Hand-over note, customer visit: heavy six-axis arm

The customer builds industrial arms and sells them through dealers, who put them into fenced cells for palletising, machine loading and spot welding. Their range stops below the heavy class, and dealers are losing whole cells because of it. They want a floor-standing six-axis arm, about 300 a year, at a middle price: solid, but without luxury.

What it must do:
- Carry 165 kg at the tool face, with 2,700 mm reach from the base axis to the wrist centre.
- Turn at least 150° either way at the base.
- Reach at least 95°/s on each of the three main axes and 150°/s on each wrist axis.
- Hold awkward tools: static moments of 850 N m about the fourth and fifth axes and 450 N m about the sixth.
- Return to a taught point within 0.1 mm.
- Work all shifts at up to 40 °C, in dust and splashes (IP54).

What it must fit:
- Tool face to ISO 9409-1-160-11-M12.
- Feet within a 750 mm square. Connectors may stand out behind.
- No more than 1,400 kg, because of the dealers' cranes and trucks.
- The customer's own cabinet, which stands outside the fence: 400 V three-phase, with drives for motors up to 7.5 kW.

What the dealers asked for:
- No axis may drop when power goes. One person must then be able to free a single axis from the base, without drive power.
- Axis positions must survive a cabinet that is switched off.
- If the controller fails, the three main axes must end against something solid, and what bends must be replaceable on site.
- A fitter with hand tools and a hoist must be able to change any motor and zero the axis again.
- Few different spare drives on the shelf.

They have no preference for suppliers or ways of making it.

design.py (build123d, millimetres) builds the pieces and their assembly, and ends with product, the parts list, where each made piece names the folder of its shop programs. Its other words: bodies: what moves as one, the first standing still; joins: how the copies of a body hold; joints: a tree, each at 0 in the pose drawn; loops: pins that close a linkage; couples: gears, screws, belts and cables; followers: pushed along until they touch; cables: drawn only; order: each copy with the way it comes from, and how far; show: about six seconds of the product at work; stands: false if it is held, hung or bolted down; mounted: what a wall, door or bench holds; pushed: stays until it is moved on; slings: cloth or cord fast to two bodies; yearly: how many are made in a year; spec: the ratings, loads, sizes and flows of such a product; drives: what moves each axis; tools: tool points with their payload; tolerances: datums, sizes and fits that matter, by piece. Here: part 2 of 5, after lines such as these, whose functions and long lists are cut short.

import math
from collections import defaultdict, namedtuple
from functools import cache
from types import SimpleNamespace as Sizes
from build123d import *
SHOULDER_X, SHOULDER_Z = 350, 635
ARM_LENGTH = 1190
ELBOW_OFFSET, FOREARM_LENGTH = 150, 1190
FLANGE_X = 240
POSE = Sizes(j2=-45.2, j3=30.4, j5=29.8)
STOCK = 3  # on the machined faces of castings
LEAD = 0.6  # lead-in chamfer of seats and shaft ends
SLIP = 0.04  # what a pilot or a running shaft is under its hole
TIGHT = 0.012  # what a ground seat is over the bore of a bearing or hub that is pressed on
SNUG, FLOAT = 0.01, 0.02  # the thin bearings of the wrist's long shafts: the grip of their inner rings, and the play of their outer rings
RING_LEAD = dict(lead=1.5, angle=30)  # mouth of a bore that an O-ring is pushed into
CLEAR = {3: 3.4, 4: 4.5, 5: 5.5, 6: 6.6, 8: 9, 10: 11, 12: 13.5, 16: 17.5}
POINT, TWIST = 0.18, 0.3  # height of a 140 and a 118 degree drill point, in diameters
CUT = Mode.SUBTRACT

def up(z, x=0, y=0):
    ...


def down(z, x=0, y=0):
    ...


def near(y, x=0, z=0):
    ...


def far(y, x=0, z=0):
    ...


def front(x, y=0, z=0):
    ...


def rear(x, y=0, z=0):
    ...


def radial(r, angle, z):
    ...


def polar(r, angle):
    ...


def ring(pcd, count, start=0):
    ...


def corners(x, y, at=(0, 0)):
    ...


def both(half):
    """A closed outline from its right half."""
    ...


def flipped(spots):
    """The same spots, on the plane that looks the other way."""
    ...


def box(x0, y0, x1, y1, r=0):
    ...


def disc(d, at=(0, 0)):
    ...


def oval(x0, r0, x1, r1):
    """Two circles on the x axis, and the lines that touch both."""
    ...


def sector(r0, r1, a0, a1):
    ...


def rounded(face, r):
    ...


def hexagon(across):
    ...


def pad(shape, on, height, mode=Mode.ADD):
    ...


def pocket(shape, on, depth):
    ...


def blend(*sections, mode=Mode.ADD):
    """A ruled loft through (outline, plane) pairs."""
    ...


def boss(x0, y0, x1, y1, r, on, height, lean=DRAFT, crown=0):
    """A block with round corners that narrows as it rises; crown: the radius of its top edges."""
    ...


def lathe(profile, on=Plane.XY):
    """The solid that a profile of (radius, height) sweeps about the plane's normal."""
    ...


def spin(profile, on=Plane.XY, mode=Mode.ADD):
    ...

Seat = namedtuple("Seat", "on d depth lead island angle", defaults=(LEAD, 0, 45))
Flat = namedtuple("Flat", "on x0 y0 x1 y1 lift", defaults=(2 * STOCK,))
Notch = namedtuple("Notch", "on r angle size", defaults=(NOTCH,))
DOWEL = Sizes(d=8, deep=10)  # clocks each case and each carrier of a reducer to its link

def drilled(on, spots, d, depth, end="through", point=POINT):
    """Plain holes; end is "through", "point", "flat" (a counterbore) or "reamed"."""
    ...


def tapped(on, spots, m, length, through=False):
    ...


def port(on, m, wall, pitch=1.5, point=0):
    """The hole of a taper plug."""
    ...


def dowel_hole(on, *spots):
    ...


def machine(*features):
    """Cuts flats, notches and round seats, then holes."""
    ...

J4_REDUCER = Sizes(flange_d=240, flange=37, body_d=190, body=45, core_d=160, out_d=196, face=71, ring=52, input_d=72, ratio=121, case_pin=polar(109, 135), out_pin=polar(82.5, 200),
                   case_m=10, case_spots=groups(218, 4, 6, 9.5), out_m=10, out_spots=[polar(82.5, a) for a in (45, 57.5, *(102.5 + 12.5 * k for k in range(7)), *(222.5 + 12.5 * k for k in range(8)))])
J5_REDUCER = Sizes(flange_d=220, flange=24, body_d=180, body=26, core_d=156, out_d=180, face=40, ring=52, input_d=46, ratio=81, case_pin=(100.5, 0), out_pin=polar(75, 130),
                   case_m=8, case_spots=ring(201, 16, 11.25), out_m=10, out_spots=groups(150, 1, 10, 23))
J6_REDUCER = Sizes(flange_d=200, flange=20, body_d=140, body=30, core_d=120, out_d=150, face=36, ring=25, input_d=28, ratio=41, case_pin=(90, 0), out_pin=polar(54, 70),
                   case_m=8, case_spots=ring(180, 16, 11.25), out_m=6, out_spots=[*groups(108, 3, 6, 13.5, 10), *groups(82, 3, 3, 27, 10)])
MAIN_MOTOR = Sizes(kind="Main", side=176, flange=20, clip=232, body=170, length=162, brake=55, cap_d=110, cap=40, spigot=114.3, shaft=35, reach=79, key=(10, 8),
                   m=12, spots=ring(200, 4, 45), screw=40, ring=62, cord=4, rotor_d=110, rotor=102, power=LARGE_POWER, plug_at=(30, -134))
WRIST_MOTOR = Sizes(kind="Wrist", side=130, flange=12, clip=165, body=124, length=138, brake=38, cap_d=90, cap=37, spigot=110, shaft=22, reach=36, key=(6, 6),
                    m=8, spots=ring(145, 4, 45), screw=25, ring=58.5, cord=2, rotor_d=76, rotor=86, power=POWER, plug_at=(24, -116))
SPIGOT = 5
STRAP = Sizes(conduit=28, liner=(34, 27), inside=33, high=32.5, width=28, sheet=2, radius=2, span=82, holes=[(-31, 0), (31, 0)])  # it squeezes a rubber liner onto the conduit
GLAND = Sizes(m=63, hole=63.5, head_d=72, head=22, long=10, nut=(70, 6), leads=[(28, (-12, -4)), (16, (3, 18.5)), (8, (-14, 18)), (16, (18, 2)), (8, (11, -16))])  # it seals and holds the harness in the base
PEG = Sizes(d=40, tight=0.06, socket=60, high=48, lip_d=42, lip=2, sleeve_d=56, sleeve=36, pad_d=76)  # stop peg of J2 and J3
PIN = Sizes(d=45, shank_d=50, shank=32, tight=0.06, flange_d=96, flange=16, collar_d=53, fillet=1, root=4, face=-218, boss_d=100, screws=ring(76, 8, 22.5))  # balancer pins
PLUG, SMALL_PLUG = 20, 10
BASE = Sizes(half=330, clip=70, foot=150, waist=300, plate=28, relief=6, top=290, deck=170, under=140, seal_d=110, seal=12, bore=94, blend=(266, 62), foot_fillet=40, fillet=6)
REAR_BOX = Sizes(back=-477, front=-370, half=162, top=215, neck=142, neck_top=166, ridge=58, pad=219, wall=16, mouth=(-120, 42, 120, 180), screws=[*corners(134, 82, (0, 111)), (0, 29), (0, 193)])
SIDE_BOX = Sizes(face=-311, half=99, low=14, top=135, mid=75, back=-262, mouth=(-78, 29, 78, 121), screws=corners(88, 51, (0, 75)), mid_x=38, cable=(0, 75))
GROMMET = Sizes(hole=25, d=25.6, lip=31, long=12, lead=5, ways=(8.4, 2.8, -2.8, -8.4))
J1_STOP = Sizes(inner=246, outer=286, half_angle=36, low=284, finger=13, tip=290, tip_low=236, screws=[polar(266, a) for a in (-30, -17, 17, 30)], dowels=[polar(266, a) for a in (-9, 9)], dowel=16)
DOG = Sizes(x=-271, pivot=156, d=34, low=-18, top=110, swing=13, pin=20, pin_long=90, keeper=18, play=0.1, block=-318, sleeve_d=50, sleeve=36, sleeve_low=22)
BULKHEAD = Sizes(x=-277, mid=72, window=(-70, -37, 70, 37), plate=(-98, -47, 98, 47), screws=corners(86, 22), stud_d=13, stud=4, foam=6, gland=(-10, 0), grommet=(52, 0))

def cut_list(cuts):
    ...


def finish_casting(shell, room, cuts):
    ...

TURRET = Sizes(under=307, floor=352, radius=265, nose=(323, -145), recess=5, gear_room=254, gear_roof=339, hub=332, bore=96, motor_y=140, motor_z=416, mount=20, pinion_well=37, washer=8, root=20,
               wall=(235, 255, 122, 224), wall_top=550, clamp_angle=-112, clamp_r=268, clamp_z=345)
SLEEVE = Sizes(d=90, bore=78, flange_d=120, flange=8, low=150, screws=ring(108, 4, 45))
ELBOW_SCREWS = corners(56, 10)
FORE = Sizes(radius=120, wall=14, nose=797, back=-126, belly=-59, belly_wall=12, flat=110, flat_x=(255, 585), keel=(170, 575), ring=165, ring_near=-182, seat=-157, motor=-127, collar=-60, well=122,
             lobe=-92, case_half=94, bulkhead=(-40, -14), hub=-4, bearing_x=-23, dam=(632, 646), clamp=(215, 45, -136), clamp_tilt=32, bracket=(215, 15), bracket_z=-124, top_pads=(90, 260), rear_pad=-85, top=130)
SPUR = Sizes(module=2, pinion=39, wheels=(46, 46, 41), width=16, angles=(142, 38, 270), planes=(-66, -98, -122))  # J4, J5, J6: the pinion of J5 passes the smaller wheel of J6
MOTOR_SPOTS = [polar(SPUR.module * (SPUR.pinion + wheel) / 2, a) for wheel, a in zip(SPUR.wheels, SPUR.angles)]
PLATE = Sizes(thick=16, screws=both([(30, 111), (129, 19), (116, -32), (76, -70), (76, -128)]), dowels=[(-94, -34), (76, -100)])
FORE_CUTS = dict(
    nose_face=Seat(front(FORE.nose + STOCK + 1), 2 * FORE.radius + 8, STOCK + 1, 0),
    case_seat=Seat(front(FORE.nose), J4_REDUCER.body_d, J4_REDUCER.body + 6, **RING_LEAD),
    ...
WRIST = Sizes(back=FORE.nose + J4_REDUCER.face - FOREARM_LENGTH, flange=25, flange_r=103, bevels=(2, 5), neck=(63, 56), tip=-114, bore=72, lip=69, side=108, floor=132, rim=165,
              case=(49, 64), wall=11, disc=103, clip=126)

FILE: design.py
# The bridge from the neck to the J5 carrier flares into a web, and is hollowed round the J5 reducer: the 3000 N m of J4 stress it with 110 MPa at most
# With the case of the side gears it stands a little below the neck
BRIDGE = Sizes(foot=48, waist=34, half=54, knee=82, flare=45, wide=96, hollow=116, fillet=15, web=(53, 102))
# Beside the gear case the web is as deep as the case, on past the first two carrier screws of each side: it carries the load that tilts the J5 bearings
GUSSET = Sizes(top=(50, 94), end=30, lean=3)
SIDE = Sizes(module=2, first=34, idler=40, last=48, width=12, planes=(134, 151))  # spur trains of J5 and J6 on the far side
IDLER_X = -SIDE.module * (SIDE.idler + SIDE.last) / 2
APEX = IDLER_X - SIDE.module * (SIDE.first + SIDE.idler) / 2  # where the bevel gears' axes meet
BEVEL_SEAT = 65  # from the apex to the first bearing
J5_CASE_Y = 72
SIDE_SCREWS = [*(polar(58.5, a) for a in (-90, -30, 30, 90)), *((APEX + u, v) for u, v in (polar(43.5, a) for a in (100, 180, 260))), (IDLER_X, 50.5), (IDLER_X, -50.5)]
SIDE_DOWELS = [(-44, 54.5), (-126, -47)]
WRIST_CUTS = dict(
    back_face=Seat(rear(WRIST.back - STOCK - 1), 2 * WRIST.flange_r + 8, STOCK + 1, 0),
    screw_face=Seat(front(WRIST.back + WRIST.flange + STOCK + 1), 2 * WRIST.flange_r + 8, STOCK + 1, 0, 144),
    neck_seat=Seat(rear(WRIST.back), WRIST.bore, APEX - BEVEL_SEAT - WRIST.back),
    neck_lip=Seat(rear(APEX - BEVEL_SEAT), WRIST.lip, 8, 0),
    rim=Flat(far(WRIST.rim), APEX - 75, -WRIST.disc, 75, WRIST.disc),
    idler_face=Seat(far(WRIST.floor + 2, IDLER_X), 30, 3, 0),
    cross_seat=Seat(far(WRIST.floor, APEX), WRIST.bore, WRIST.floor - BEVEL_SEAT),
    cross_lip=Seat(far(BEVEL_SEAT, APEX), WRIST.lip, 8, 0),
    clip_groove=Seat(far(WRIST.clip + 2.65, APEX), 75, 2.65, 0),
    carrier_seat=Seat(near(WRIST.side), J5_REDUCER.out_d, J5_CASE_Y + J5_REDUCER.face - WRIST.side, 0),
    j4_notch=Notch(rear(WRIST.back), WRIST.flange_r, 180 - FORE_CUTS["j4_notch"].angle), j5_notch=Notch(near(WRIST.side), WRIST.disc, 90),
    j4_pin=drilled(rear(WRIST.back), [(-u, v) for u, v in [J4_REDUCER.out_pin]], DOWEL.d, WRIST.flange + 2, "reamed"),
    j5_pin=dowel_hole(near(J5_CASE_Y + J5_REDUCER.face), *flipped([J5_REDUCER.out_pin])),
    ports=[port(on(side * BRIDGE.half, APEX, 48), SMALL_PLUG, 19, 1) for on, side in ((up, 1), (down, -1))],  # fill and drain of the bevel gears
    flange_holes=drilled(front(WRIST.back + WRIST.flange), J4_REDUCER.out_spots, CLEAR[10], WRIST.flange),
    carrier_spots=drilled(far(WRIST.rim), J5_REDUCER.out_spots, 19, WRIST.rim - WRIST.floor + 1, "flat"),
    carrier_holes=drilled(far(WRIST.floor - 1), J5_REDUCER.out_spots, CLEAR[10], WRIST.floor - 1 - J5_CASE_Y - J5_REDUCER.face),
    idler_hole=drilled(far(WRIST.floor - 1), [(IDLER_X, 0)], 17, WRIST.floor - 1 - J5_CASE_Y - J5_REDUCER.face, "reamed"),
    cover_holes=tapped(far(WRIST.rim), SIDE_SCREWS, 5, 13),
    dowel_holes=drilled(far(WRIST.rim), SIDE_DOWELS, 5, 11, "reamed"))


@cache
def wrist_shell():
    w, b, g = WRIST, BRIDGE, GUSSET
    web = oval(APEX, b.web[0], 0, b.web[1])
    with BuildPart() as shell:
        root = w.back + w.flange + STOCK
        spin([(0, w.back - STOCK), (w.flange_r, w.back - STOCK, -w.bevels[0] - STOCK), (w.flange_r, root, -w.bevels[1] - STOCK), (w.neck[0], root, 8), (w.neck[1], w.tip - 20, 20), (38, w.tip, 10), (0, w.tip)], front(0))
        with BuildPart():
            blend((oval(APEX - 62, 40, APEX, b.foot), far(0)), (oval(APEX - 42, 44, APEX + 12, b.foot + 2), far(b.waist)), (web, far(w.side)))
            for side in (-1, 1):
                pad([(-1, side * b.half), (b.knee, side * b.half, b.flare), (w.side, side * b.wide), (w.side, side * 120), (-1, side * 120)], front(w.back), 450, CUT)
            spin([(0, -1), (b.hollow, -1), (b.hollow, w.side, b.fillet), (0, w.side)], far(0), CUT)
        pad(web, far(w.side), w.floor - w.side)
        with BuildPart():
            blend((web, far(w.floor)), (oval(APEX, g.top[0], 0, g.top[1]), far(w.rim + STOCK)))
            pad([(g.end, w.floor - 1), (120, w.floor - 1), (120, 200), (g.end - g.lean, 200)], up(-120), 240, CUT)
        pad(oval(APEX, w.case[0], 0, w.case[1]), far(w.side), w.rim + STOCK - w.side)
        spin([(0, w.side), (w.disc, w.side, 2), (w.disc, w.floor, 8), (0, w.floor)], far(0))
    return shell.part


@cache
def wrist_room():
    """Shaft bores and the room of the side gears"""
    w = WRIST
    core = w.lip / 2 - STOCK
    with BuildPart() as room:
        spin([(0, w.back - 30), (core, w.back - 30), (core, APEX - BEVEL_SEAT + 5), (core + 6, APEX - BEVEL_SEAT + 10), (core + 6, APEX + 37, 10), (0, APEX + 37)], front(0))
        spin([(0, 0), (core + 5, 0), (core + 5, BEVEL_SEAT - 10), (core, BEVEL_SEAT - 5), (core, w.floor + 10), (0, w.floor + 10)], far(0, APEX))
        pad(oval(APEX, w.case[0] - w.wall, 0, w.case[1] - w.wall), far(w.floor), w.rim - w.floor + 25)
        pad(disc(54), far(w.side - 20), 60)
    return room.part


def make_wrist_body():
    return finish_casting(wrist_shell(), wrist_room(), WRIST_CUTS)


# ---------------------------------------------------------------- tilt housing: origin at the wrist centre, x along J6
TILT_GEARS = Sizes(module=2, pinion=40, wheel=55, teeth=(86, 101), shaft_end=104.5, key=89.5)
COUNTER_X = TILT_GEARS.module * (TILT_GEARS.pinion + TILT_GEARS.wheel) / 2
TILT = Sizes(drum=110, drum_near=12, hub=60, face=172, ring=100, small=62, large=73, wall=12, rim=-104, floor=-76, back=-48, chamber=37, bearing=(-72, -62), counter=(-78, -40), boss=-84,
             plug_at=(18, -58), ways=29)
OVAL_SCREWS = [(-57, 0), (-3, 57), (-3, -57), (97, 68), (97, -68), (154, 34), (154, -34)]
TILT_CUTS = dict(
    drum_face=Seat(far(J5_CASE_Y + STOCK + 1), 2 * TILT.drum + 6, STOCK + 1, 0),
    j5_seat=Seat(far(J5_CASE_Y), J5_REDUCER.body_d, J5_REDUCER.body + 1, **RING_LEAD),
    nose_face=Seat(front(TILT.face + STOCK + 1), 2 * TILT.ring + 8, STOCK + 1, 0),
    j6_seat=Seat(front(TILT.face), J6_REDUCER.body_d, J6_REDUCER.body + 1, **RING_LEAD),
    rim=Flat(near(TILT.rim), -78, -88, 184, 88),
    first_seat=Seat(near(TILT.floor), 35, TILT.bearing[1] - TILT.floor),
    first_bore=Seat(near(TILT.bearing[1]), 30, 12, 0),
    second_seat=Seat(near(TILT.boss, COUNTER_X), 47, TILT.counter[1] - TILT.boss),
    second_bore=Seat(near(TILT.counter[1], COUNTER_X), 41, 12, 0),
    clip_grooves=[Seat(near(TILT.bearing[0] - 1.6), 37, 1.6, 0), Seat(near(TILT.counter[0] - 1.85, COUNTER_X), 49.5, 1.85, 0)],
    j5_notch=Notch(far(J5_CASE_Y), TILT.drum, 270), j6_notch=Notch(front(TILT.face), TILT.ring, 90),  # that of J6 lines up with the flange's pin hole
    j5_pin=dowel_hole(far(J5_CASE_Y), J5_REDUCER.case_pin),
    j6_pin=dowel_hole(front(TILT.face), J6_REDUCER.case_pin),
    grease_ways=drilled(near(TILT.floor, TILT.plug_at[0]), [(0, -TILT.ways), (0, TILT.ways)], 10, 13),
    j5_holes=tapped(far(J5_CASE_Y), J5_REDUCER.case_spots, 8, 13),
    j6_holes=tapped(front(TILT.face), J6_REDUCER.case_spots, 8, 12),
    cover_holes=tapped(near(TILT.rim), OVAL_SCREWS, 4, 11),
    grease=[tapped(on(s * 68, *TILT.plug_at), [(0, 0)], 10, 12)._replace(depth=34) for on, s in ((up, 1), (down, -1))])


@cache
def tilt_shell():
    t = TILT
    with BuildPart() as shell:
        spin([(0, t.drum_near), (t.drum, t.drum_near, 42), (t.drum, J5_CASE_Y + STOCK), (0, J5_CASE_Y + STOCK)], far(0))
        spin([(0, t.back - 4), (t.hub, t.back - 4), (t.hub, t.drum_near - 12, 20), (t.hub + 22, t.drum_near + 3), (0, t.drum_near + 3)], far(0))
        spin([(0, 0), (t.hub - 2, 0), (t.hub + 5, 112, 70), (t.ring, t.face - 20, 8), (t.ring, t.face + STOCK), (0, t.face + STOCK)], front(0))
        with BuildPart():
            pad(oval(0, t.small, COUNTER_X, t.large), near(t.back), t.back - t.rim + STOCK)
            fillet(edges().group_by(Axis.Y)[-1], 10)
        for on, s in ((up, 1), (down, -1)):
            pad(disc(22), on(s * 50, *t.plug_at), 18)
        blend(([(-9, 40), (9, 40), (7, 86, 6), (-7, 86, 6)], near(t.drum_near + 14, 2)), ([(-7, 40), (7, 40), (5, 70, 4), (-5, 70, 4)], near(-14, 2)))
    return shell.part


@cache
def tilt_room():
    """Reducer rooms, bevel chamber and gear room"""
    t = TILT
    j5, j6 = J5_REDUCER.body_d / 2 - STOCK, J6_REDUCER.body_d / 2 - STOCK
    floor5, floor6 = J5_CASE_Y - J5_REDUCER.body - 1 + STOCK, t.face - J6_REDUCER.body - 1 + STOCK
    with BuildPart() as room:
        spin([(0, -52), (42, -52, 8), (44, floor5, 5), (j5, floor5), (j5, J5_CASE_Y + 30), (0, J5_CASE_Y + 30)], far(0))
        spin([(0, 20), (t.chamber, 20), (t.chamber, floor6), (j6, floor6), (j6, t.face + 30), (0, t.face + 30)], front(0))
        for side in (-1, 1):  # pockets in which the grease holes end
            pad(disc(20, (t.plug_at[0], side * t.ways)), far(t.plug_at[1] - 6), 20)
        pad(oval(0, t.small - t.wall, COUNTER_X, t.large - t.wall), near(t.floor), t.floor - t.rim + 25)
        pad(disc(62), near(t.floor, COUNTER_X), t.floor - t.boss, CUT)
        pad(disc(35), near(-20, COUNTER_X), 70)
        spin([(0, 0), (t.chamber - 1, 0), (t.chamber - 1, t.chamber, 6), (0, t.chamber)], near(0, COUNTER_X))  # room of the last mitre pinion, which comes in through the nose
    return room.part


def make_tilt_housing():
    return finish_casting(tilt_shell(), tilt_room(), TILT_CUTS)


# ---------------------------------------------------------------- where the links stand
LOWER = Pos(SHOULDER_X, 0, SHOULDER_Z) * Rot(0, POSE.j2, 0)
FOREARM = LOWER * Pos(0, 0, ARM_LENGTH) * Rot(0, POSE.j3, 0) * Pos(0, 0, ELBOW_OFFSET)
CENTRE = FOREARM * Pos(FOREARM_LENGTH, 0, 0)
HAND = CENTRE * Rot(0, POSE.j5, 0)


# ---------------------------------------------------------------- turned pieces
def turned(profile, *features):
    with BuildPart() as piece:
        spin(profile)
        machine(*features)
    return piece.part


def tube(d, bore, z0, z1, edge=LEAD):
    return [(bore / 2, z0, -edge), (d / 2, z0, -edge), (d / 2, z1, -edge), (bore / 2, z1, -edge)]


Clip = namedtuple("Clip", "groove thick wide")
CLIPS = {17: Clip(16.2, 1, 2.3), 35: Clip(33, 1.5, 3.9), 45: Clip(42.5, 1.75, 4.7), 55: Clip(52, 2, 5)}  # DIN 471
BORE_CLIPS = {26: Clip(26.8, 1.2, 1.5), 35: Clip(37, 1.5, 3.4), 47: Clip(49.5, 1.75, 4.4), 72: Clip(75, 2.5, 6.4), 80: Clip(83.5, 2.5, 7)}  # DIN 472; the smallest is a snap ring without lugs
SNAPS, BORE_SNAP = {17: Clip(16.4, 1.2, 1.75), 35: Clip(34, 1.5, 2.3)}, Clip(48.2, 1.5, 2.3)  # SW 17, SW 35 and SB 47, without lugs, beside the thin bearings
KEYS = {17: (5, 5), 35: (8, 5), 42: (8, 5), 55: (8, 5)}  # wide, high: DIN 6885; a low, narrow one in the thin hollow shafts, which backs up the press fit of its hub
KEY_DEPTH, HUB_KEYWAY = 3, 2.3
SMALL, LARGE, TOE, HOLLOW = 17, 35, 42, 55  # shaft ends of the wrist drives


def seat_r(d):
    """The radius of what slips into a hole of diameter d; large pilots get more play."""
    return (d - (SLIP if d <= 90 else round(SLIP + d / 2300, 2))) / 2


def tight_r(d):
    return (d + TIGHT) / 2


def snug_r(d):
    return (d + SNUG) / 2


def clip_groove(d, z, way=1, land=tight_r, clips=CLIPS):
    """The groove of a circlip that bears at z and lies on the side "way" of it."""
    z0, z1 = sorted((z, z + way * (clips[d].thick + 0.1)))
    return [(land(d), z0), (clips[d].groove / 2, z0), (clips[d].groove / 2, z1), (land(d), z1)]


def clip_pair(d, z0, z1, land=tight_r, clips=CLIPS):
    """The grooves on both sides of a hub or a bearing."""
    return [*clip_groove(d, z0, -1, land, clips), *clip_groove(d, z1, 1, land, clips)]


def bore_groove(clip, r, z):
    """The groove of a ring behind a bearing that begins at z, in a bore of radius r."""
    return [(r, z), (clip.groove / 2, z), (clip.groove / 2, z - clip.thick - 0.1), (r, z - clip.thick - 0.1)]


GROOVE, CORD = Sizes(deep=0.8, wide=1.2), 4  # O-ring grooves, in cords


def ring_groove(r, z, cord, backed=0):
    """The groove of an O-ring round a pilot; backed: the width of a back-up ring beside it."""
    depth, half = GROOVE.deep * cord, (GROOVE.wide * cord + backed) / 2
    return [(r, z - half), (r - depth, z - half), (r - depth, z + half), (r, z + half)]


def face_groove(radius, z, cord=CORD):
    floor, half = z - GROOVE.deep * cord, GROOVE.wide * cord / 2
    return [(radius + half, z), (radius + half, floor), (radius - half, floor), (radius - half, z)]


def keyseat(d, z, long):
    wide = KEYS[d][0]
    pad(oval(-(long - wide) / 2, wide / 2, (long - wide) / 2, wide / 2), Plane((d / 2 - KEY_DEPTH, 0, z), (0, 0, 1), (1, 0, 0)), 2 * KEY_DEPTH, CUT)


def keyway(wide, to, z0, z1):
    pad(box(0, -wide / 2, to, wide / 2), up(z0), z1 - z0, CUT)


Shaft = namedtuple("Shaft", "profile keys flats", defaults=((), None))  # keys: (diameter, place, length); flats: (across, from, to)
BEARINGS = {"6003": (17, 35, 10), "6303": (17, 47, 14), "6703": (17, 23, 4), "6803": (17, 26, 5), "6903": (17, 30, 7), "NKIB5903": (17, 30, 20), "6207": (35, 72, 17), "6807": (35, 47, 7), "6808": (40, 52, 7),
            "6911": (55, 80, 13), "6818": (90, 115, 13), "22209": (45, 85, 28)}
THIN = ("6703", "6803", "6807")  # bought with C3 clearance, 11 to 25 um and 15 to 33, of which the fit of the inner ring takes 9
# Each long shaft is located by its rear bearing, behind which a lip seal closes the gear room; its outer ring is bedded in retaining compound, and those of the other bearings slide.
# That of J6 is ground from end to end and has a third bearing in the reamed bore of the J5 tube: it turns at 3700 rpm, and whirls with the tube round it at 6900
LINE = Sizes(j4=(-72, 760), j5=(-103, 790), j6=(-125.5, 811), hex5=(30, 25), hex6=(14, 19), stub5=834, stub6=813, j4_d=57.7, j4_seal=625, j4_input=730, j5_bore=22, reamed=(23, 197), end_float=1.5,
             wheels=((-66, -38), (-98, -75), (-122, -106)), j5_bearings=(-62, 753), j6_bearings={-95: "6803", 189: "6703", 678: "6803"})
# DIN 3760, on hardened and ground tracks; those of the gear room lie ahead of their places, and go on over a fitting sleeve
LIP_SEALS = {"Shaft seal": (SLEEVE.d, BASE.seal_d, BASE.seal), "J4 seal": (HOLLOW, 72, 8), "J4 rear seal": (HOLLOW, 80, 8), "J5 rear seal": (LARGE, 47, 7), "J6 rear seal": (SMALL, 26, 6)}
REAR_SEALS = {"J4 rear seal": FORE.bulkhead[0] + 5, "J5 rear seal": LINE.j4[0], "J6 rear seal": LINE.j5[0]}
HEX_TIGHT, HEX_PLAY = 0.02, 0.03  # the couplings are pressed on the stubs, and slide onto the long shafts
APEX_X = FOREARM_LENGTH + APEX
BEVEL_HUB, BEVEL_TOE, BEVEL_END, SHIM = 40, 16.5, 13, 0.5  # from the apex: the face that a bevel gear is shimmed against, the small one's toe, and the end of its shaft
NEEDLE_END = BEVEL_HUB + BEARINGS["NKIB5903"][2]
STUB_END, STUB6_END = APEX_X - LINE.stub5, APEX_X - LINE.stub6
STUB_TAIL = STUB_END - 6  # the second bearing of the J6 stub
STUB_BEARINGS = (BEVEL_SEAT, APEX - WRIST.back - 8 - 17)
CROSS_BEARINGS = (BEVEL_SEAT, WRIST.clip - 17)
COUNTER_BEARINGS = (-TILT.counter[1], -TILT.counter[0] - 14)
FIRST_END = SIDE.planes[0] + SIDE.width
SHAFT_END = WRIST.rim + BEARINGS["6903"][2]
R17, R35, R42, R55 = map(tight_r, (SMALL, LARGE, TOE, HOLLOW))
S17, S35 = map(snug_r, (SMALL, LARGE))
R30 = (BEARINGS["NKIB5903"][1] - TIGHT) / 2  # an outer ring that turns with its tube
F26, F47 = ((BEARINGS[name][1] + FLOAT) / 2 for name in ("6803", "6807"))
SMALL_TOE = [(0, BEVEL_END), (R17, BEVEL_END, -0.4), *clip_groove(SMALL, BEVEL_TOE, -1)]
SMALL_END = [(R17, SIDE.planes[1]), (R17, WRIST.rim), (seat_r(SMALL), WRIST.rim), (seat_r(SMALL), SHAFT_END, -LEAD), (0, SHAFT_END)]
BEVEL_KEYS, SIDE_KEYS = {"J5": (TOE, 53, 18), "J6": (SMALL, 32, 14), "Output": (SMALL, 28, 20)}, ((LARGE, 136, 18), (SMALL, 158, 12))
HEX5, HEX6 = LINE.j5[1] - LINE.hex5[1], LINE.j6[1] - LINE.hex6[1]
(J5_REAR, J5_FRONT), (J6_REAR, J6_MIDDLE, J6_FRONT) = LINE.j5_bearings, LINE.j6_bearings


def large_toe(bearings):
    """The end of a J5 shaft that takes the large bevel gear outside and the needle bearing inside, and the grooves between its two ball bearings."""
    return [(11.5, NEEDLE_END), (R30, NEEDLE_END), (R30, BEVEL_HUB, -0.3), (R42, BEVEL_HUB, -LEAD), (R42, BEVEL_SEAT), (R35, BEVEL_SEAT), *clip_groove(LARGE, bearings[0] + 17), *clip_groove(LARGE, bearings[1], -1)]


def j6_seat(z, behind=seat_r):
    """The seat of a bearing between two snap rings on the J6 shaft, which is relieved beyond them."""
    grooves = clip_pair(SMALL, z, z + BEARINGS[LINE.j6_bearings[z]][2], snug_r, SNAPS)
    return [(behind(SMALL), grooves[0][1]), *grooves[1:-1], (seat_r(SMALL), grooves[-1][1])]


SHAFTS = {
    "J4 tube": Shaft([(F47, LINE.j4[0], -0.3), (R55, LINE.j4[0], -LEAD), *clip_pair(HOLLOW, *LINE.wheels[0]), *clip_groove(HOLLOW, FORE.bearing_x, -1), (R55, FORE.bearing_x + 13), (LINE.j4_d / 2, FORE.bearing_x + 13), (LINE.j4_d / 2, LINE.j4_seal),
                      (seat_r(HOLLOW), LINE.j4_seal), (seat_r(HOLLOW), LINE.j4[1], -LEAD), (F47, LINE.j4[1], -0.3), (F47, J5_FRONT - LINE.end_float), (21, J5_FRONT - LINE.end_float), (21, J5_REAR + 7), (F47, J5_REAR + 7),
                      *bore_groove(BORE_SNAP, F47, J5_REAR)], [(HOLLOW, -46.5, 14), (HOLLOW, 740, 18)]),
    "J5 tube": Shaft([(F26, LINE.j5[0], -0.3), (S35, LINE.j5[0], -0.4), *clip_pair(LARGE, *LINE.wheels[1], snug_r), *clip_groove(LARGE, J5_REAR, -1, snug_r, SNAPS), (S35, J5_REAR + 7), (19, J5_REAR + 7), (19, J5_FRONT), (S35, J5_FRONT),
                      *clip_groove(LARGE, J5_FRONT + 7, 1, snug_r), (S35, HEX5), (17, HEX5), (17, LINE.j5[1], -2.5), (F26, LINE.j5[1], -0.5), (F26, J6_FRONT - 2), (LINE.j5_bore / 2, J6_FRONT - 2),
                      (LINE.j5_bore / 2, LINE.reamed[1]), (LINE.reamed[0] / 2, LINE.reamed[1]), (LINE.reamed[0] / 2, J6_REAR + 5, -0.3), (F26, J6_REAR + 5), *bore_groove(BORE_CLIPS[26], F26, J6_REAR)], [(LARGE, -83, 14)], (LINE.hex5[0] - HEX_PLAY, HEX5, LINE.j5[1])),
    "J6 shaft": Shaft([(0, LINE.j6[0]), (S17, LINE.j6[0], -LEAD), *clip_pair(SMALL, *LINE.wheels[2], snug_r), *j6_seat(J6_REAR, snug_r), *j6_seat(J6_MIDDLE), *j6_seat(J6_FRONT),
                       (seat_r(SMALL), J6_FRONT + 9), (8, J6_FRONT + 9), (8, LINE.j6[1], -1.4), (0, LINE.j6[1])], [(SMALL, -114, 14)], (LINE.hex6[0] - HEX_PLAY, HEX6, LINE.j6[1])),

    # the wrist's shafts are measured from the apex of their bevel gears
    "J5 stub": Shaft([*large_toe(STUB_BEARINGS), (R35, STUB_END - LINE.hex5[1]), (17, STUB_END - LINE.hex5[1]), (17, STUB_END, -2.5), (F26, STUB_END, -0.5), (F26, STUB_TAIL - 1), (11.5, STUB_TAIL - 1)],
                     [BEVEL_KEYS["J5"]], (LINE.hex5[0] + HEX_TIGHT, STUB_END - LINE.hex5[1], STUB_END)),
    "J6 stub": Shaft([*SMALL_TOE, (R17, NEEDLE_END), (9.5, NEEDLE_END), (9.5, STUB_TAIL), (S17, STUB_TAIL), (S17, STUB6_END - LINE.hex6[1]), (8, STUB6_END - LINE.hex6[1]), (8, STUB6_END, -1.4), (0, STUB6_END)],
                     [BEVEL_KEYS["J6"]], (LINE.hex6[0] + HEX_TIGHT, STUB6_END - LINE.hex6[1], STUB6_END)),
    "J5 cross tube": Shaft([*large_toe(CROSS_BEARINGS), *clip_groove(LARGE, FIRST_END), (R35, FIRST_END + 3.5, -0.4), (11.5, FIRST_END + 3.5)], [BEVEL_KEYS["J5"], SIDE_KEYS[0]]),
    "J6 cross shaft": Shaft([*SMALL_TOE, (R17, NEEDLE_END), (9.5, NEEDLE_END), (9.5, SIDE.planes[1]), *SMALL_END], [BEVEL_KEYS["J6"], SIDE_KEYS[1]]),
    "J6 through shaft": Shaft([(0, -TILT_GEARS.shaft_end), (R17, -TILT_GEARS.shaft_end, -LEAD), *clip_groove(SMALL, -TILT_GEARS.teeth[1], -1), (R17, TILT.bearing[1]), (10, TILT.bearing[1]), (10, SIDE.planes[1], -0.5), *SMALL_END],
                              [(SMALL, -TILT_GEARS.key, 20), SIDE_KEYS[1]]),
    "J6 counter shaft": Shaft([*SMALL_TOE, (R17, COUNTER_BEARINGS[0] + 14), (11.5, COUNTER_BEARINGS[0] + 14), (11.5, COUNTER_BEARINGS[1]), (R17, COUNTER_BEARINGS[1]), *clip_groove(SMALL, TILT_GEARS.teeth[1]),
                               (R17, TILT_GEARS.shaft_end, -LEAD), (0, TILT_GEARS.shaft_end)], [BEVEL_KEYS["Output"], (SMALL, TILT_GEARS.key, 20)]),
    "Idler pin": Shaft([(0, WRIST.floor - 18), (8.515, WRIST.floor - 18, -LEAD), (8.515, WRIST.floor - 1), (11, WRIST.floor - 1), (11, SIDE.planes[0] + 1), (seat_r(SMALL), SIDE.planes[0] + 1),
                        *clip_groove(SMALL, SIDE.planes[1] + 11, 1, seat_r), (seat_r(SMALL), WRIST.rim - 0.5, -0.4), (0, WRIST.rim - 0.5)]),
}


def make_shaft(name):
    shaft = SHAFTS[name]
    with BuildPart() as piece:
        spin(shaft.profile)
        for key in shaft.keys:
            keyseat(*key)
        if shaft.flats:
            across, z0, z1 = shaft.flats
            pad(disc(2 * across) - hexagon(across), up(z0), z1 - z0, CUT)
    return piece.part


COUPLINGS = {"J5 coupling": (44, LINE.hex5[0], HEX5 + 1, LINE.stub5 + LINE.hex5[1]),
             "J6 coupling": (23, LINE.hex6[0], HEX6 + 1, LINE.stub6 + LINE.hex6[1])}  # outside, across flats, from, to


def coupling_profile(name):
    d, across, z0, z1 = COUPLINGS[name]
    return tube(d, across, z0, z1)


def make_coupling(name):
    _, across, z0, z1 = COUPLINGS[name]
    with BuildPart() as piece:
        spin(coupling_profile(name))
        pad(hexagon(across), up(z0), z1 - z0, CUT)
    return piece.part


IDLER_SPACER = tube(22, 17.2, SIDE.planes[0] + 11, SIDE.planes[1] + 1, 0.3)
CENTRE_GEAR = Sizes(module=2.5, count=87, teeth=(314, 336), hub_d=135, hub_low=280, recess_d=176, floor=327, pinion=(313, 337), screws=ring(158, 6, 30))
SLEEVE_RING = TURRET.hub + 10
SLEEVE_PROFILE = [(SLEEVE.bore / 2, SLEEVE.low, -2), (SLEEVE.d / 2, SLEEVE.low, -1.5), (SLEEVE.d / 2, CENTRE_GEAR.floor), (seat_r(TURRET.bore), CENTRE_GEAR.floor, -LEAD),
                  *ring_groove(seat_r(TURRET.bore), SLEEVE_RING, 2), (seat_r(TURRET.bore), TURRET.floor - 1),
                  (SLEEVE.flange_d / 2, TURRET.floor - 1), (SLEEVE.flange_d / 2, TURRET.floor - 1 + SLEEVE.flange, -LEAD), (SLEEVE.bore / 2, TURRET.floor - 1 + SLEEVE.flange, -2)]
SLEEVE_HOLES = drilled(up(TURRET.floor - 1 + SLEEVE.flange), SLEEVE.screws, CLEAR[5], SLEEVE.flange)
LINER = Sizes(bore=70, d=77.4, grip=30, tight=0.1, flange_d=94, flange=4, low=BASE.under - 8, mouth=3)  # keeps the twisting harness off the edges of sleeve and deck
LINER_TOP, LINER_R = TURRET.floor - 1 + SLEEVE.flange, (SLEEVE.bore + LINER.tight) / 2
LINER_PROFILE = [(LINER.bore / 2, LINER.low, LINER.mouth), (LINER.d / 2, LINER.low, -0.4), (LINER.d / 2, LINER_TOP - LINER.grip - 2), (LINER_R, LINER_TOP - LINER.grip), (LINER_R, LINER_TOP),
                 (LINER.flange_d / 2, LINER_TOP), (LINER.flange_d / 2, LINER_TOP + LINER.flange, -LEAD), (LINER.bore / 2, LINER_TOP + LINER.flange, LINER.mouth)]
PEG_R, PEG_END = (PEG.d + PEG.tight) / 2, PEG.socket + PEG.high
PEG_PROFILE = [(0, 0), (PEG_R, 0, -1), (PEG_R, PEG_END - PEG.lip), (PEG.lip_d / 2, PEG_END - PEG.lip), (PEG.lip_d / 2, PEG_END, -1), (0, PEG_END)]
PULLER_HOLE = tapped(up(PEG_END), [(0, 0)], 12, 18)  # to draw a bent peg
PEG_SLEEVE = (PEG.sleeve_d, PEG.d - 1, PEG.sleeve)
STOP_SLEEVE = (DOG.sleeve_d, DOG.d - 1, DOG.sleeve)
DOG_PROFILE = [(0, DOG.low), (DOG.d / 2, DOG.low, -2), (DOG.d / 2, DOG.top, -2), (0, DOG.top)]
DOG_HOLE = drilled(front(DOG.d / 2), [(0, 0)], DOG.pin + DOG.play, DOG.d + 2, "reamed")
KEEPER = (24, 8.4, 2)  # ISO 7093, M8
DOG_PULLER = tapped(up(DOG.pin_long), [(0, 0)], 10, 18)  # to draw the dog's pin through the connector box


def make_idler_spacer():
    return turned(IDLER_SPACER)


def make_cable_sleeve():
    return turned(SLEEVE_PROFILE, SLEEVE_HOLES)


def make_sleeve_liner():
    return turned(LINER_PROFILE)


def make_stop_peg():
    return turned(PEG_PROFILE, PULLER_HOLE)


def make_stop_dog():
    return turned(DOG_PROFILE, DOG_HOLE)


# ---------------------------------------------------------------- spur gears
Gear = namedtuple("Gear", "module count z0 z1 profile bore keyway holes", defaults=(None, ()))
BACKLASH = 0.05  # off each tooth


def half_tooth(module, pitch, r):
    """Half the angle that an involute tooth takes at the radius r."""
    roll = lambda r: math.degrees(math.tan(a := math.acos(min(pitch * math.cos(math.radians(20)) / r, 1))) - a)
    return math.degrees((math.pi * module / 2 - BACKLASH) / (2 * pitch)) + roll(pitch) - roll(r)


def tooth_outline(module, count):
    pitch = module * count / 2
    root, tip = pitch - 1.25 * module, pitch + module
    half = lambda r: half_tooth(module, pitch, r)
    step, edges = 360 / count, []
    radii = [root + (tip - root) * k / 5 for k in range(6)]
    for k in range(count):
        rise, fall = ([polar(r, k * step + side * half(r)) for r in radii[::-side]] for side in (-1, 1))
        edges += [Edge.make_spline([Vector(p) for p in rise]), Edge.make_line(rise[-1], fall[0]), Edge.make_spline([Vector(p) for p in fall]), Edge.make_line(fall[-1], polar(root, (k + 1) * step - half(root)))]
    return Face(Wire(edges))


def gear(module, count, teeth, bore, hub=None, keyway=None, holes=()):
    """hub: its diameter and the two ends of the whole piece."""
    tip, (z0, z1) = module * (count + 2) / 2, teeth
    d, low, high = hub or (0, z0, z1)
    below = [(d / 2, low, -0.5), (d / 2, z0)] if low < z0 else []
    above = [(d / 2, z1), (d / 2, high, -0.5)] if high > z1 else []
    return Gear(module, count, z0, z1, [(bore / 2, low, -0.5), *below, (tip, z0), (tip, z1), *above, (bore / 2, high, -0.5)], bore, keyway, holes)


def hub_key(d):
    return KEYS[d][0], d / 2 + HUB_KEYWAY


def motor_key(motor):
    return motor.key[0], motor.shaft / 2 + motor.key[1] / 2 - 0.2


def pinion(module, count, teeth, motor, hub, set_z):
    """Shrunk on a motor's shaft and keyed, with a set screw over the key."""
    key = motor_key(motor)
    return gear(module, count, teeth, motor.shaft - 2 * TIGHT, hub, key, [tapped(radial(hub[0] / 2, 0, set_z), [(0, 0)], 6, hub[0] / 2 - key[1], True)])


MOTOR_X = FORE.back - PLATE.thick
PINION_JOURNALS, PINION_R = (FORE.back - 7, FORE.bulkhead[0]), tight_r(BEARINGS["6808"][0])  # the J4 pinion runs in two bearings of its own, and its motor is only plugged in


def j4_pinion():
    (back, nose), (z0, z1), tip, bore = PINION_JOURNALS, (SPUR.planes[0], SPUR.planes[0] + SPUR.width), SPUR.module * (SPUR.pinion + 2) / 2, WRIST_MOTOR.shaft
    profile = [(bore / 2, back - 2, -1), (PINION_R, back - 2, -LEAD), (PINION_R, back + 7), (22, back + 7), (22, z0), (tip, z0), (tip, z1), (22, z1), (22, nose), (PINION_R, nose), (PINION_R, nose + 7, -LEAD), (bore / 2, nose + 7, -0.5)]
    return Gear(SPUR.module, SPUR.pinion, z0, z1, profile, bore, motor_key(WRIST_MOTOR))


GEARS = {"J1 pinion": pinion(CENTRE_GEAR.module, 25, CENTRE_GEAR.pinion, MAIN_MOTOR, (55, CENTRE_GEAR.pinion[0], TURRET.motor_z - 8), 385), "J4 pinion": j4_pinion()}
for axis, z in zip((5, 6), SPUR.planes[1:]):
    GEARS[f"J{axis} pinion"] = pinion(SPUR.module, SPUR.pinion, (z, z + SPUR.width), WRIST_MOTOR, (40, MOTOR_X + 6, z + SPUR.width), MOTOR_X + 13)
for axis, count, z, ends, d, hub_d in zip((4, 5, 6), SPUR.wheels, SPUR.planes, LINE.wheels, (HOLLOW, LARGE, SMALL), (70, 50, 0)):
    GEARS[f"J{axis} wheel"] = gear(SPUR.module, count, (z, z + SPUR.width), d, (hub_d, *ends), hub_key(d))
for name, count, low in (("pinion", TILT_GEARS.pinion, TILT.bearing[0]), ("wheel", TILT_GEARS.wheel, TILT.counter[0])):
    GEARS[f"J6 tilt {name}"] = gear(TILT_GEARS.module, count, TILT_GEARS.teeth, SMALL, (26, -low, TILT_GEARS.teeth[1]), hub_key(SMALL))
for name, count in (("first", SIDE.first), ("last", SIDE.last)):
    GEARS[f"J5 {name} gear"] = gear(SIDE.module, count, (SIDE.planes[0], FIRST_END), LARGE, (46, WRIST.clip, FIRST_END), hub_key(LARGE))
    GEARS[f"J6 {name} gear"] = gear(SIDE.module, count, (SIDE.planes[1], SIDE.planes[1] + SIDE.width), SMALL, (25, SIDE.planes[1], WRIST.rim), hub_key(SMALL))
IDLER_TIP, CENTRE_TIP = SIDE.module * (SIDE.idler + 2) / 2, CENTRE_GEAR.module * (CENTRE_GEAR.count + 2) / 2
IDLER_SEAT, CENTRE_SEAT = ((BEARINGS[name][1] - TIGHT) / 2 for name in ("6003", "6818"))  # outer rings that turn with their gears
GEARS["Idler gear"] = Gear(SIDE.module, SIDE.idler, 0, SIDE.width, [(15.5, 0), (IDLER_TIP, 0), (IDLER_TIP, SIDE.width), (IDLER_SEAT, SIDE.width, -0.5), (IDLER_SEAT, 1), (15.5, 1)], 2 * IDLER_SEAT)
CENTRE_SCREWS = drilled(up(CENTRE_GEAR.floor), CENTRE_GEAR.screws, CLEAR[8], CENTRE_GEAR.floor - CENTRE_GEAR.teeth[0])
GEARS["Centre gear"] = Gear(CENTRE_GEAR.module, CENTRE_GEAR.count, *CENTRE_GEAR.teeth, [(CENTRE_SEAT, CENTRE_GEAR.hub_low, -LEAD), (seat_r(CENTRE_GEAR.hub_d), CENTRE_GEAR.hub_low, -LEAD), (seat_r(CENTRE_GEAR.hub_d), CENTRE_GEAR.teeth[0]),
                            (CENTRE_TIP, CENTRE_GEAR.teeth[0]), (CENTRE_TIP, CENTRE_GEAR.teeth[1]), (CENTRE_GEAR.recess_d / 2, CENTRE_GEAR.teeth[1], -LEAD), (CENTRE_GEAR.recess_d / 2, CENTRE_GEAR.floor),
                            (CENTRE_SEAT, CENTRE_GEAR.floor, -LEAD), (CENTRE_SEAT, CENTRE_GEAR.floor - 13), (54, CENTRE_GEAR.floor - 13),
                            (54, CENTRE_GEAR.hub_low + 13), (CENTRE_SEAT, CENTRE_GEAR.hub_low + 13)], 2 * CENTRE_SEAT, None, [CENTRE_SCREWS])


def make_gear(name):
    g = GEARS[name]
    ends = [p[1] for p in g.profile]
    with BuildPart() as piece:
        spin(g.profile)
        pad(disc(g.module * (g.count + 4)) - tooth_outline(g.module, g.count), up(g.z0), g.z1 - g.z0, CUT)
        if g.keyway:
            keyway(*g.keyway, min(ends), max(ends))
        machine(*g.holes)
    return piece.part


def mesh_turn(toward, wheel, pinion):
    """The turn of a gear that meshes, in the direction toward, with a wheel that stands at 0."""
    return (toward + 180 + (180 + toward * wheel) / pinion) % (360 / pinion)


def meshing(toward, wheel, pinion):
    return Rot(0, 0, mesh_turn(toward, wheel, pinion))


# ---------------------------------------------------------------- tool flange: ISO 9409-1-160-11-M12, with its centring recess of 100 H7; z = 0 on the J6 carrier
TOOL = Sizes(d=200, neck_d=186, neck=15, face=FLANGE_X - TILT.face - J6_REDUCER.face, pilot=3, pcd=160, recess=100, pocket=(34, 61, 43, 7), pockets=(10, 130, 250), depth=12, plug=3)
TOOL_FLOOR = TOOL.face - TOOL.depth
TOOL_PROFILE = [(0, 0), (J6_REDUCER.out_d / 2, 0), (J6_REDUCER.out_d / 2, -TOOL.pilot, -LEAD), (TOOL.neck_d / 2, -TOOL.pilot, -1), (TOOL.neck_d / 2, TOOL.neck), (TOOL.d / 2, TOOL.neck, -1.5), (TOOL.d / 2, TOOL.face, -1.5),
                (TOOL.recess / 2, TOOL.face, -1), (TOOL.recess / 2, TOOL_FLOOR), (0, TOOL_FLOOR)]
TOOL_CUTS = dict(
    carrier_holes=drilled(up(TOOL_FLOOR), J6_REDUCER.out_spots, CLEAR[6], TOOL_FLOOR),
    tool_holes=tapped(up(TOOL.face), ring(TOOL.pcd, 12, 90)[1:], 12, 20),
    pin_hole=drilled(up(TOOL.face), [polar(TOOL.pcd / 2, 90)], 12, 16, "reamed"),
    carrier_pin=dowel_hole(down(0), *flipped([J6_REDUCER.out_pin])),
    plug_spot=drilled(up(TOOL_FLOOR), [(0, 0)], 18, TOOL.plug, "flat"),
    grease=tapped(up(TOOL_FLOOR - TOOL.plug), [(0, 0)], 10, TOOL_FLOOR - TOOL.plug, True))


def screw_pockets():
    r0, r1, half, corner = TOOL.pocket
    return [rounded(sector(r0, r1, a - half, a + half), corner) for a in TOOL.pockets]


def make_tool_flange():
    with BuildPart() as piece:
        spin(TOOL_PROFILE)
        for kidney in screw_pockets():
            pocket(kidney, up(TOOL.face), TOOL.depth)
        machine(*cut_list(TOOL_CUTS))
    return piece.part


# ---------------------------------------------------------------- milled covers
# Motor plate and gear cover are bedded in flange sealant, which is not drawn
PLATE_CUTS = dict(
    motor_seats=[Seat(rear(MOTOR_X, *spot), WRIST_MOTOR.spigot, SPIGOT + 1) for spot in MOTOR_SPOTS],
    pinion_holes=[Seat(rear(MOTOR_X + SPIGOT + 1, *spot), d, PLATE.thick - SPIGOT - 1, 0) for spot, d in zip(MOTOR_SPOTS, (48, 86, 86))],
    bearing_seat=Seat(front(FORE.back, *MOTOR_SPOTS[0]), BEARINGS["6808"][1], FORE.back - PINION_JOURNALS[0] + 0.2),
    motor_holes=tapped(rear(MOTOR_X), [(u - y, v + z) for y, z in MOTOR_SPOTS for u, v in WRIST_MOTOR.spots], 8, PLATE.thick, True),
    screw_spots=drilled(rear(MOTOR_X), PLATE.screws, 14, 9, "flat"),
    screw_holes=drilled(rear(MOTOR_X + 9), PLATE.screws, CLEAR[8], PLATE.thick - 9),
    dowel_holes=drilled(front(FORE.back), [(-u, v) for u, v in PLATE.dowels], 8, 10, "reamed"))
PLATE_OUTLINE = both([(88, -152, 22), (88, -60, 12), (138, -44, 20), (138, 120, 20)])
FAR_COVER = 12
FAR_CUTS = dict(
    bearing_seats=[Seat(near(WRIST.rim, x), 30, BEARINGS["6903"][2]) for x in (APEX, 0)],
    reliefs=[Seat(near(SHAFT_END, x), 25, 1, 0) for x in (APEX, 0)],
    ports=[port(far(WRIST.rim + FAR_COVER, IDLER_X / 2, z), SMALL_PLUG, FAR_COVER, 1)._replace(length=FAR_COVER) for z in (-34, 34)],  # fill and drain of the side gears
    screw_holes=drilled(far(WRIST.rim + FAR_COVER), SIDE_SCREWS, CLEAR[5], FAR_COVER),
    dowel_holes=drilled(near(WRIST.rim), flipped(SIDE_DOWELS), 5, 8, "reamed"))
OVAL = Sizes(edge=4, rise=8, rim=8 * math.tan(math.radians(60)), hollow=7)
OVAL_CUTS = dict(
    screw_spots=drilled(near(TILT.rim - OVAL.edge - OVAL.rise), OVAL_SCREWS, 9, OVAL.rise, "flat"),
    screw_holes=drilled(near(TILT.rim - OVAL.edge), OVAL_SCREWS, CLEAR[4], OVAL.edge))


def oval_case(inset=0):
    return oval(0, TILT.small - inset, COUNTER_X, TILT.large - inset)


def side_case():
    return oval(APEX, WRIST.case[0], 0, WRIST.case[1])


def make_motor_plate():
    with BuildPart() as piece:
        pad(PLATE_OUTLINE, front(MOTOR_X), PLATE.thick)
        machine(*cut_list(PLATE_CUTS))
    return piece.part


def make_gear_cover():
    with BuildPart() as piece:
        pad(side_case(), far(WRIST.rim), FAR_COVER)
        machine(*cut_list(FAR_CUTS))
    return piece.part


def make_oval_cover():
    with BuildPart() as piece:
        pad(oval_case(), near(TILT.rim), OVAL.edge)
        blend((oval_case(), near(TILT.rim - OVAL.edge)), (oval_case(OVAL.rim), near(TILT.rim - OVAL.edge - OVAL.rise)))
        pad(oval_case(16), near(TILT.rim), OVAL.hollow, CUT)
        machine(*cut_list(OVAL_CUTS))
    return piece.part


# ---------------------------------------------------------------- J1 stop
STOP_CUTS = dict(
    top=Flat(up(TURRET.under), 180, -190, 310, 190),
    dowel_holes=drilled(up(TURRET.under), J1_STOP.dowels, J1_STOP.dowel, J1_STOP.dowel + 1, "reamed"),
    screw_spots=drilled(down(J1_STOP.low - 1), J1_STOP.screws, 22, 2, "flat"),
    screw_holes=drilled(down(J1_STOP.low + 1), J1_STOP.screws, CLEAR[12], TURRET.under - J1_STOP.low - 1))


@cache
def stop_shell():
    s = J1_STOP
    with BuildPart() as shell:
        arc = lambda d: rounded(sector(s.inner + d, s.outer - d, -s.half_angle + d / 4, s.half_angle - d / 4), 7)
        blend((arc(0), up(TURRET.under + STOCK)), (arc(0.8), up(s.low)))
        boss(s.inner + 1, -s.finger - 1.5, s.tip + 1.5, s.finger + 1.5, 5, down(TURRET.under + STOCK), TURRET.under + STOCK - s.tip_low, 1.2, 3)
    return shell.part


def make_j1_stop():
    with BuildPart() as piece:
        add(stop_shell())
        machine(*cut_list(STOP_CUTS))
    return piece.part


# ---------------------------------------------------------------- balancer: a nitrogen spring; x from a pin toward the other, z toward the viewer
# It holds 1.65 litres, charged to 165 bar with the lower arm upright. At full lean that is 201 bar and 57 kN at rest, and 254 bar and 72 kN after a fast stroke at 45 C:
# 140 from the middle of the J2 reducer's bearings, these tilt them with 8 and 10.1 kN m. Reaching forward with the rated payload, it leaves the J2 drive 5120 N m at most of 11300
BALANCER = Sizes(y=-265, eye_d=104, half=27, base=70, head=18, d=100, bore=70, chamber=86, collar=30, end=385, gland=12, guide=30, rod=60, rod_length=206, hollow=(46, 165), back_up=1.2, foot=12, square=96, boss_d=76, boss=20, socket=8,
                 screws=[polar(42.5, a) for a in (65, 115, 245, 295)], foot_screws=corners(37, 37), cap=4, cap_screws=ring(94, 6, 0), fold=(378, 408))
EYE_BEARING = BEARINGS["22209"]
BARREL_X = BALANCER.base + BALANCER.head
ROD_X = BALANCER.base + BALANCER.foot + BALANCER.boss - BALANCER.socket
EYE_CUTS = dict(
    cap_face=Flat(up(BALANCER.half), -70, -70, 53.5, 70),
    bearing_seat=Seat(up(BALANCER.half), EYE_BEARING[1], BALANCER.half + EYE_BEARING[2] / 2),
    pin_way=Seat(up(-EYE_BEARING[2] / 2), PIN.collar_d + 12, BALANCER.half - EYE_BEARING[2] / 2, 0),
    base_face=Flat(front(BALANCER.base), -65, -65, 65, 65),
    cap_holes=tapped(up(BALANCER.half), BALANCER.cap_screws, 4, 10))
BARREL_EYE_CUTS = dict(EYE_CUTS, screw_spots=drilled(rear(BALANCER.base - 14), BALANCER.screws, 14, 3, "flat"), screw_holes=drilled(rear(BALANCER.base - 11), BALANCER.screws, CLEAR[8], 11))
ROD_EYE_CUTS = dict(EYE_CUTS, screw_holes=tapped(front(BALANCER.base), BALANCER.foot_screws, 8, 14, True))


@cache
def eye_shell(square):
    b = BALANCER
    with BuildPart() as shell:
        rows = ((-b.half, 0.8), (0, 0), (b.half + STOCK, 0.8))
        blend(*((disc(b.eye_d - 2 * d), up(z)) for z, d in rows))
        blend(*(([(20, 44 - d), (20, d - 44), (b.base - 6, d - 38), (b.base - 6, 38 - d)], up(z - d / 2 * (z > 0))) for z, d in rows))
        if square:
            half = b.square / 2
            blend(*((box(b.base - 14 + d, d - half, b.base + STOCK - d, half - d, 3), up(z)) for z, d in ((-half, 1), (0, 0), (half, 1))))
        else:
            spin([(0, b.base - 14), (b.d / 2, b.base - 12, 2), (b.d / 2, b.base + STOCK), (0, b.base + STOCK)], front(0))
            pocket([(b.base + STOCK, 0), (b.base + 1.6, 60), (b.base + 9, 0), (b.base + 1.6, -60)], near(-60), 120)
    return shell.part


def eye_room():
    return lathe(tube(PIN.collar_d + 6, 0, -BALANCER.half - 20, BALANCER.half + 23, 0))


def make_barrel_eye():
    return finish_casting(eye_shell(False), eye_room(), BARREL_EYE_CUTS)


def make_rod_eye():
    return finish_casting(eye_shell(True), eye_room(), ROD_EYE_CUTS)


SPIGOT_R = seat_r(BALANCER.bore)
HEAD_PROFILE = [(0, BALANCER.base), (BALANCER.d / 2, BALANCER.base, -LEAD), (BALANCER.d / 2, BARREL_X, -LEAD), (SPIGOT_R, BARREL_X), *ring_groove(SPIGOT_R, BARREL_X + 6, 2, BALANCER.back_up), (SPIGOT_R, BARREL_X + 12, -1), (0, BARREL_X + 12)]
VALVE_Z = BALANCER.base + BALANCER.head / 2
VALVES = {"Fill valve": 0, "Burst plug": 270}  # underneath, and toward the arm
VALVE_PORTS = [port(radial(BALANCER.d / 2, a, VALVE_Z), SMALL_PLUG, 25, 1, POINT)._replace(length=15) for a in VALVES.values()]
HEAD_HOLES = [drilled(down(BALANCER.base), BALANCER.screws, CLEAR[8], BALANCER.head), *VALVE_PORTS, drilled(up(BARREL_X + 12), [polar(28, a) for a in VALVES.values()], 5, 21, "point")]
CHAMBER = (BARREL_X + BALANCER.collar, BALANCER.end - BALANCER.collar)  # bored out between the two collars that take the screws
CHAMBER_FILLET = 4
BARREL_PROFILE = [(BALANCER.bore / 2, BARREL_X, -1), (BALANCER.d / 2, BARREL_X, -LEAD), (BALANCER.d / 2, BALANCER.end, -LEAD), (BALANCER.bore / 2, BALANCER.end, -1),
                  (BALANCER.bore / 2, CHAMBER[1]), *((BALANCER.chamber / 2, z, CHAMBER_FILLET) for z in CHAMBER[::-1]), (BALANCER.bore / 2, CHAMBER[0])]
BARREL_HOLES = [tapped(on, BALANCER.screws, 8, 20) for on in (down(BARREL_X), up(BALANCER.end))]
GLAND_END = BALANCER.end + BALANCER.gland
ROD_SEAL = (BALANCER.rod, BALANCER.rod + 8, GLAND_END - 9, GLAND_END - 3)
GLAND_PROFILE = [(BALANCER.rod / 2, BALANCER.end - BALANCER.guide, -1), (SPIGOT_R, BALANCER.end - BALANCER.guide, -1), *ring_groove(SPIGOT_R, BALANCER.end - 8, 2, BALANCER.back_up), (SPIGOT_R, BALANCER.end), (BALANCER.d / 2, BALANCER.end, -LEAD),
                 (BALANCER.d / 2, GLAND_END, -LEAD), (BALANCER.rod / 2, GLAND_END, -0.5), (BALANCER.rod / 2, ROD_SEAL[3]), (ROD_SEAL[1] / 2, ROD_SEAL[3]), (ROD_SEAL[1] / 2, ROD_SEAL[2]), (BALANCER.rod / 2, ROD_SEAL[2])]
GLAND_HOLES = drilled(up(GLAND_END), BALANCER.screws, CLEAR[8], BALANCER.gland)
ROD_END, ROD_R = ROD_X + BALANCER.rod_length, (BALANCER.rod - 0.08) / 2
PLUNGER_PROFILE = [(0, ROD_X), (ROD_R, ROD_X, -1.5), (ROD_R, ROD_END - 14), (BALANCER.bore / 2 - 1, ROD_END - 14, -LEAD), (BALANCER.bore / 2 - 1, ROD_END, -1),
                   (BALANCER.hollow[0] / 2, ROD_END, -1), (BALANCER.hollow[0] / 2, ROD_END - BALANCER.hollow[1]), (0, ROD_END - BALANCER.hollow[1])]
PLUNGER_HOLE = tapped(down(ROD_X), [(0, 0)], 12, 24)
FOOT_TOP = BALANCER.base + BALANCER.foot
FOOT_CUTS = dict(
    socket=Seat(up(FOOT_TOP + BALANCER.boss), BALANCER.rod, BALANCER.socket),
    screw_spot=drilled(down(BALANCER.base), [(0, 0)], 20, 13, "flat"),
    screw_hole=drilled(down(BALANCER.base + 13), [(0, 0)], CLEAR[12], ROD_X - BALANCER.base - 13),
    corner_holes=drilled(up(FOOT_TOP), BALANCER.foot_screws, CLEAR[8], BALANCER.foot),
    tag_hole=tapped(far(BALANCER.square / 2, 0, BALANCER.base + BALANCER.foot / 2), [(0, 0)], 5, 8))
FOOT_OUTLINE = box(-BALANCER.square / 2, -BALANCER.square / 2, BALANCER.square / 2, BALANCER.square / 2, 4)
CAP_SEAT = EYE_BEARING[2] / 2
CAP_BORE = EYE_BEARING[1] / 2 - 4.5
CAP_PROFILE = [(0, BALANCER.half - 2), (CAP_BORE, BALANCER.half - 2), (CAP_BORE, CAP_SEAT, -0.5), (seat_r(EYE_BEARING[1]), CAP_SEAT, -LEAD), (seat_r(EYE_BEARING[1]), BALANCER.half), (BALANCER.eye_d / 2 - 1, BALANCER.half),
               (BALANCER.eye_d / 2 - 1, BALANCER.half + BALANCER.cap, -LEAD), (0, BALANCER.half + BALANCER.cap)]
CAP_HOLES = drilled(up(BALANCER.half + BALANCER.cap), BALANCER.cap_screws, CLEAR[4], BALANCER.cap)
PIN_BEARING = PIN.face - BALANCER.y - CAP_SEAT  # from the boss to the bearing
SHANK_R = (PIN.shank_d + PIN.tight) / 2
PIN_PROFILE = [(0, -PIN.shank), (SHANK_R, -PIN.shank, -1), (SHANK_R, 0, PIN.fillet), (PIN.flange_d / 2, 0, -LEAD), (PIN.flange_d / 2, PIN.flange, -LEAD), (PIN.collar_d / 2, PIN.flange, PIN.root),
               (PIN.collar_d / 2, PIN_BEARING, -LEAD), (seat_r(PIN.d), PIN_BEARING, PIN.fillet),
               *clip_groove(PIN.d, PIN_BEARING + EYE_BEARING[2], 1, seat_r), (seat_r(PIN.d), PIN_BEARING + EYE_BEARING[2] + 6, -1), (0, PIN_BEARING + EYE_BEARING[2] + 6)]
PIN_HOLES = [drilled(up(PIN.flange), PIN.screws, 14, 9, "flat"), drilled(up(PIN.flange - 9), PIN.screws, CLEAR[8], PIN.flange - 9)]


def make_barrel_head():
    return turned(HEAD_PROFILE, *HEAD_HOLES)


def make_barrel():
    return turned(BARREL_PROFILE, *BARREL_HOLES)


def make_gland():
    return turned(GLAND_PROFILE, GLAND_HOLES)


def make_plunger():
    return turned(PLUNGER_PROFILE, PLUNGER_HOLE)


def make_plunger_foot():
    with BuildPart() as piece:
        pad(FOOT_OUTLINE, up(BALANCER.base), BALANCER.foot)
        pad(disc(BALANCER.boss_d), up(FOOT_TOP), BALANCER.boss)
        machine(*cut_list(FOOT_CUTS))
    return piece.part


def make_pivot_cap():
    return turned(CAP_PROFILE, CAP_HOLES)


def make_balancer_pin():
    return turned(PIN_PROFILE, *PIN_HOLES)


# ---------------------------------------------------------------- sheet metal and gaskets
SHEET, REAR_SHEET, GASKET, GASKET_GAP = 3, 4, 1.5, 1.25
Panel = namedtuple("Panel", "outline thick holes windows drilled", defaults=((), ()))  # holes: (diameter, spots)
Socket = namedtuple("Socket", "name x long window screws")  # bulkhead housings, upright
SOCKET = Sizes(wide=43, high=29, window=35, z=111)
BASE_SOCKETS = [Socket(name, x, long, window, corners(16, pitch / 2)) for name, x, long, window, pitch in (("Main power socket", -90, 140, 112, 130), ("Arm power socket", -32, 140, 112, 130), ("Signal socket", 26, 93, 65, 83))]
# Brake release: a button for each axis and, on top, the enable button, each sunk in a well of the guard
BUTTON = Sizes(d=16, head=18, high=2.5, long=22, nut=19, spots=[*((x, z) for z in (66, 96, 126) for x in (72, 102)), (87, 156)], well=22, guard=8, screws=[(62, 163), (112, 163), (87, 81)])
SOCKET_HOLES = tapped(up(REAR_SHEET), [(s.x + u, SOCKET.z + v) for s in BASE_SOCKETS for u, v in s.screws], 4, REAR_SHEET, True)
GUARD_HOLES = drilled(up(BUTTON.guard), BUTTON.screws, CLEAR[4], BUTTON.guard)
SIDE_OUTLINE, REAR_OUTLINE = box(-SIDE_BOX.half, SIDE_BOX.low, SIDE_BOX.half, SIDE_BOX.top, 8), box(-143, 20, 143, 202, 10)

PANELS = {
    "Battery cover": Panel(SIDE_OUTLINE, SHEET, [(CLEAR[5], SIDE_BOX.screws)]),
    "Battery gasket": Panel(SIDE_OUTLINE, GASKET, [(CLEAR[5], SIDE_BOX.screws)], [box(*SIDE_BOX.mouth, 10)]),
    "Connector plate": Panel(REAR_OUTLINE, REAR_SHEET, [(CLEAR[5], REAR_BOX.screws), (BUTTON.d + 0.2, BUTTON.spots)],
                             [box(s.x - SOCKET.window / 2, SOCKET.z - s.window / 2, s.x + SOCKET.window / 2, SOCKET.z + s.window / 2, 2) for s in BASE_SOCKETS],
                             [SOCKET_HOLES, tapped(up(REAR_SHEET), BUTTON.screws, 4, REAR_SHEET, True)]),
    "Button guard": Panel(box(53, 47, 121, 175, 6), BUTTON.guard, [(BUTTON.well, BUTTON.spots)], (), [GUARD_HOLES]),
    "Harness plate": Panel(box(*BULKHEAD.plate, 10), REAR_SHEET, [(CLEAR[6], BULKHEAD.screws), (GLAND.hole, [BULKHEAD.gland]), (GROMMET.hole, [BULKHEAD.grommet])]),
    "Harness gasket": Panel(box(*BULKHEAD.plate, 10), BULKHEAD.foam, [(BULKHEAD.stud_d + 0.5, BULKHEAD.screws)], [box(*BULKHEAD.window, 12)]),  # closed cells
    "Connector gasket": Panel(REAR_OUTLINE, GASKET, [(CLEAR[5], REAR_BOX.screws)], [box(*REAR_BOX.mouth, 15)]),
    "Oval gasket": Panel(oval_case(), GASKET, [(CLEAR[4], OVAL_SCREWS)], [oval_case(TILT.wall)]),
    "Clamp plate": Panel([(-66, -19, 6), (66, -19, 6), (66, 19, 6), (44, 19, 3), (40, 15, 3), (-40, 15, 3), (-44, 19, 3), (-66, 19, 6)], SHEET, [(CLEAR[6], [*ELBOW_SCREWS, *STRAP.holes])]),
}


def make_panel(name):
    p = PANELS[name]
    with BuildPart() as piece:
        pad(p.outline, Plane.XY, p.thick)
        for window in p.windows:
            pad(window, Plane.XY, p.thick, CUT)
        machine(*(drilled(up(p.thick), spots, d, p.thick) for d, spots in p.holes), *p.drilled)
    return piece.part
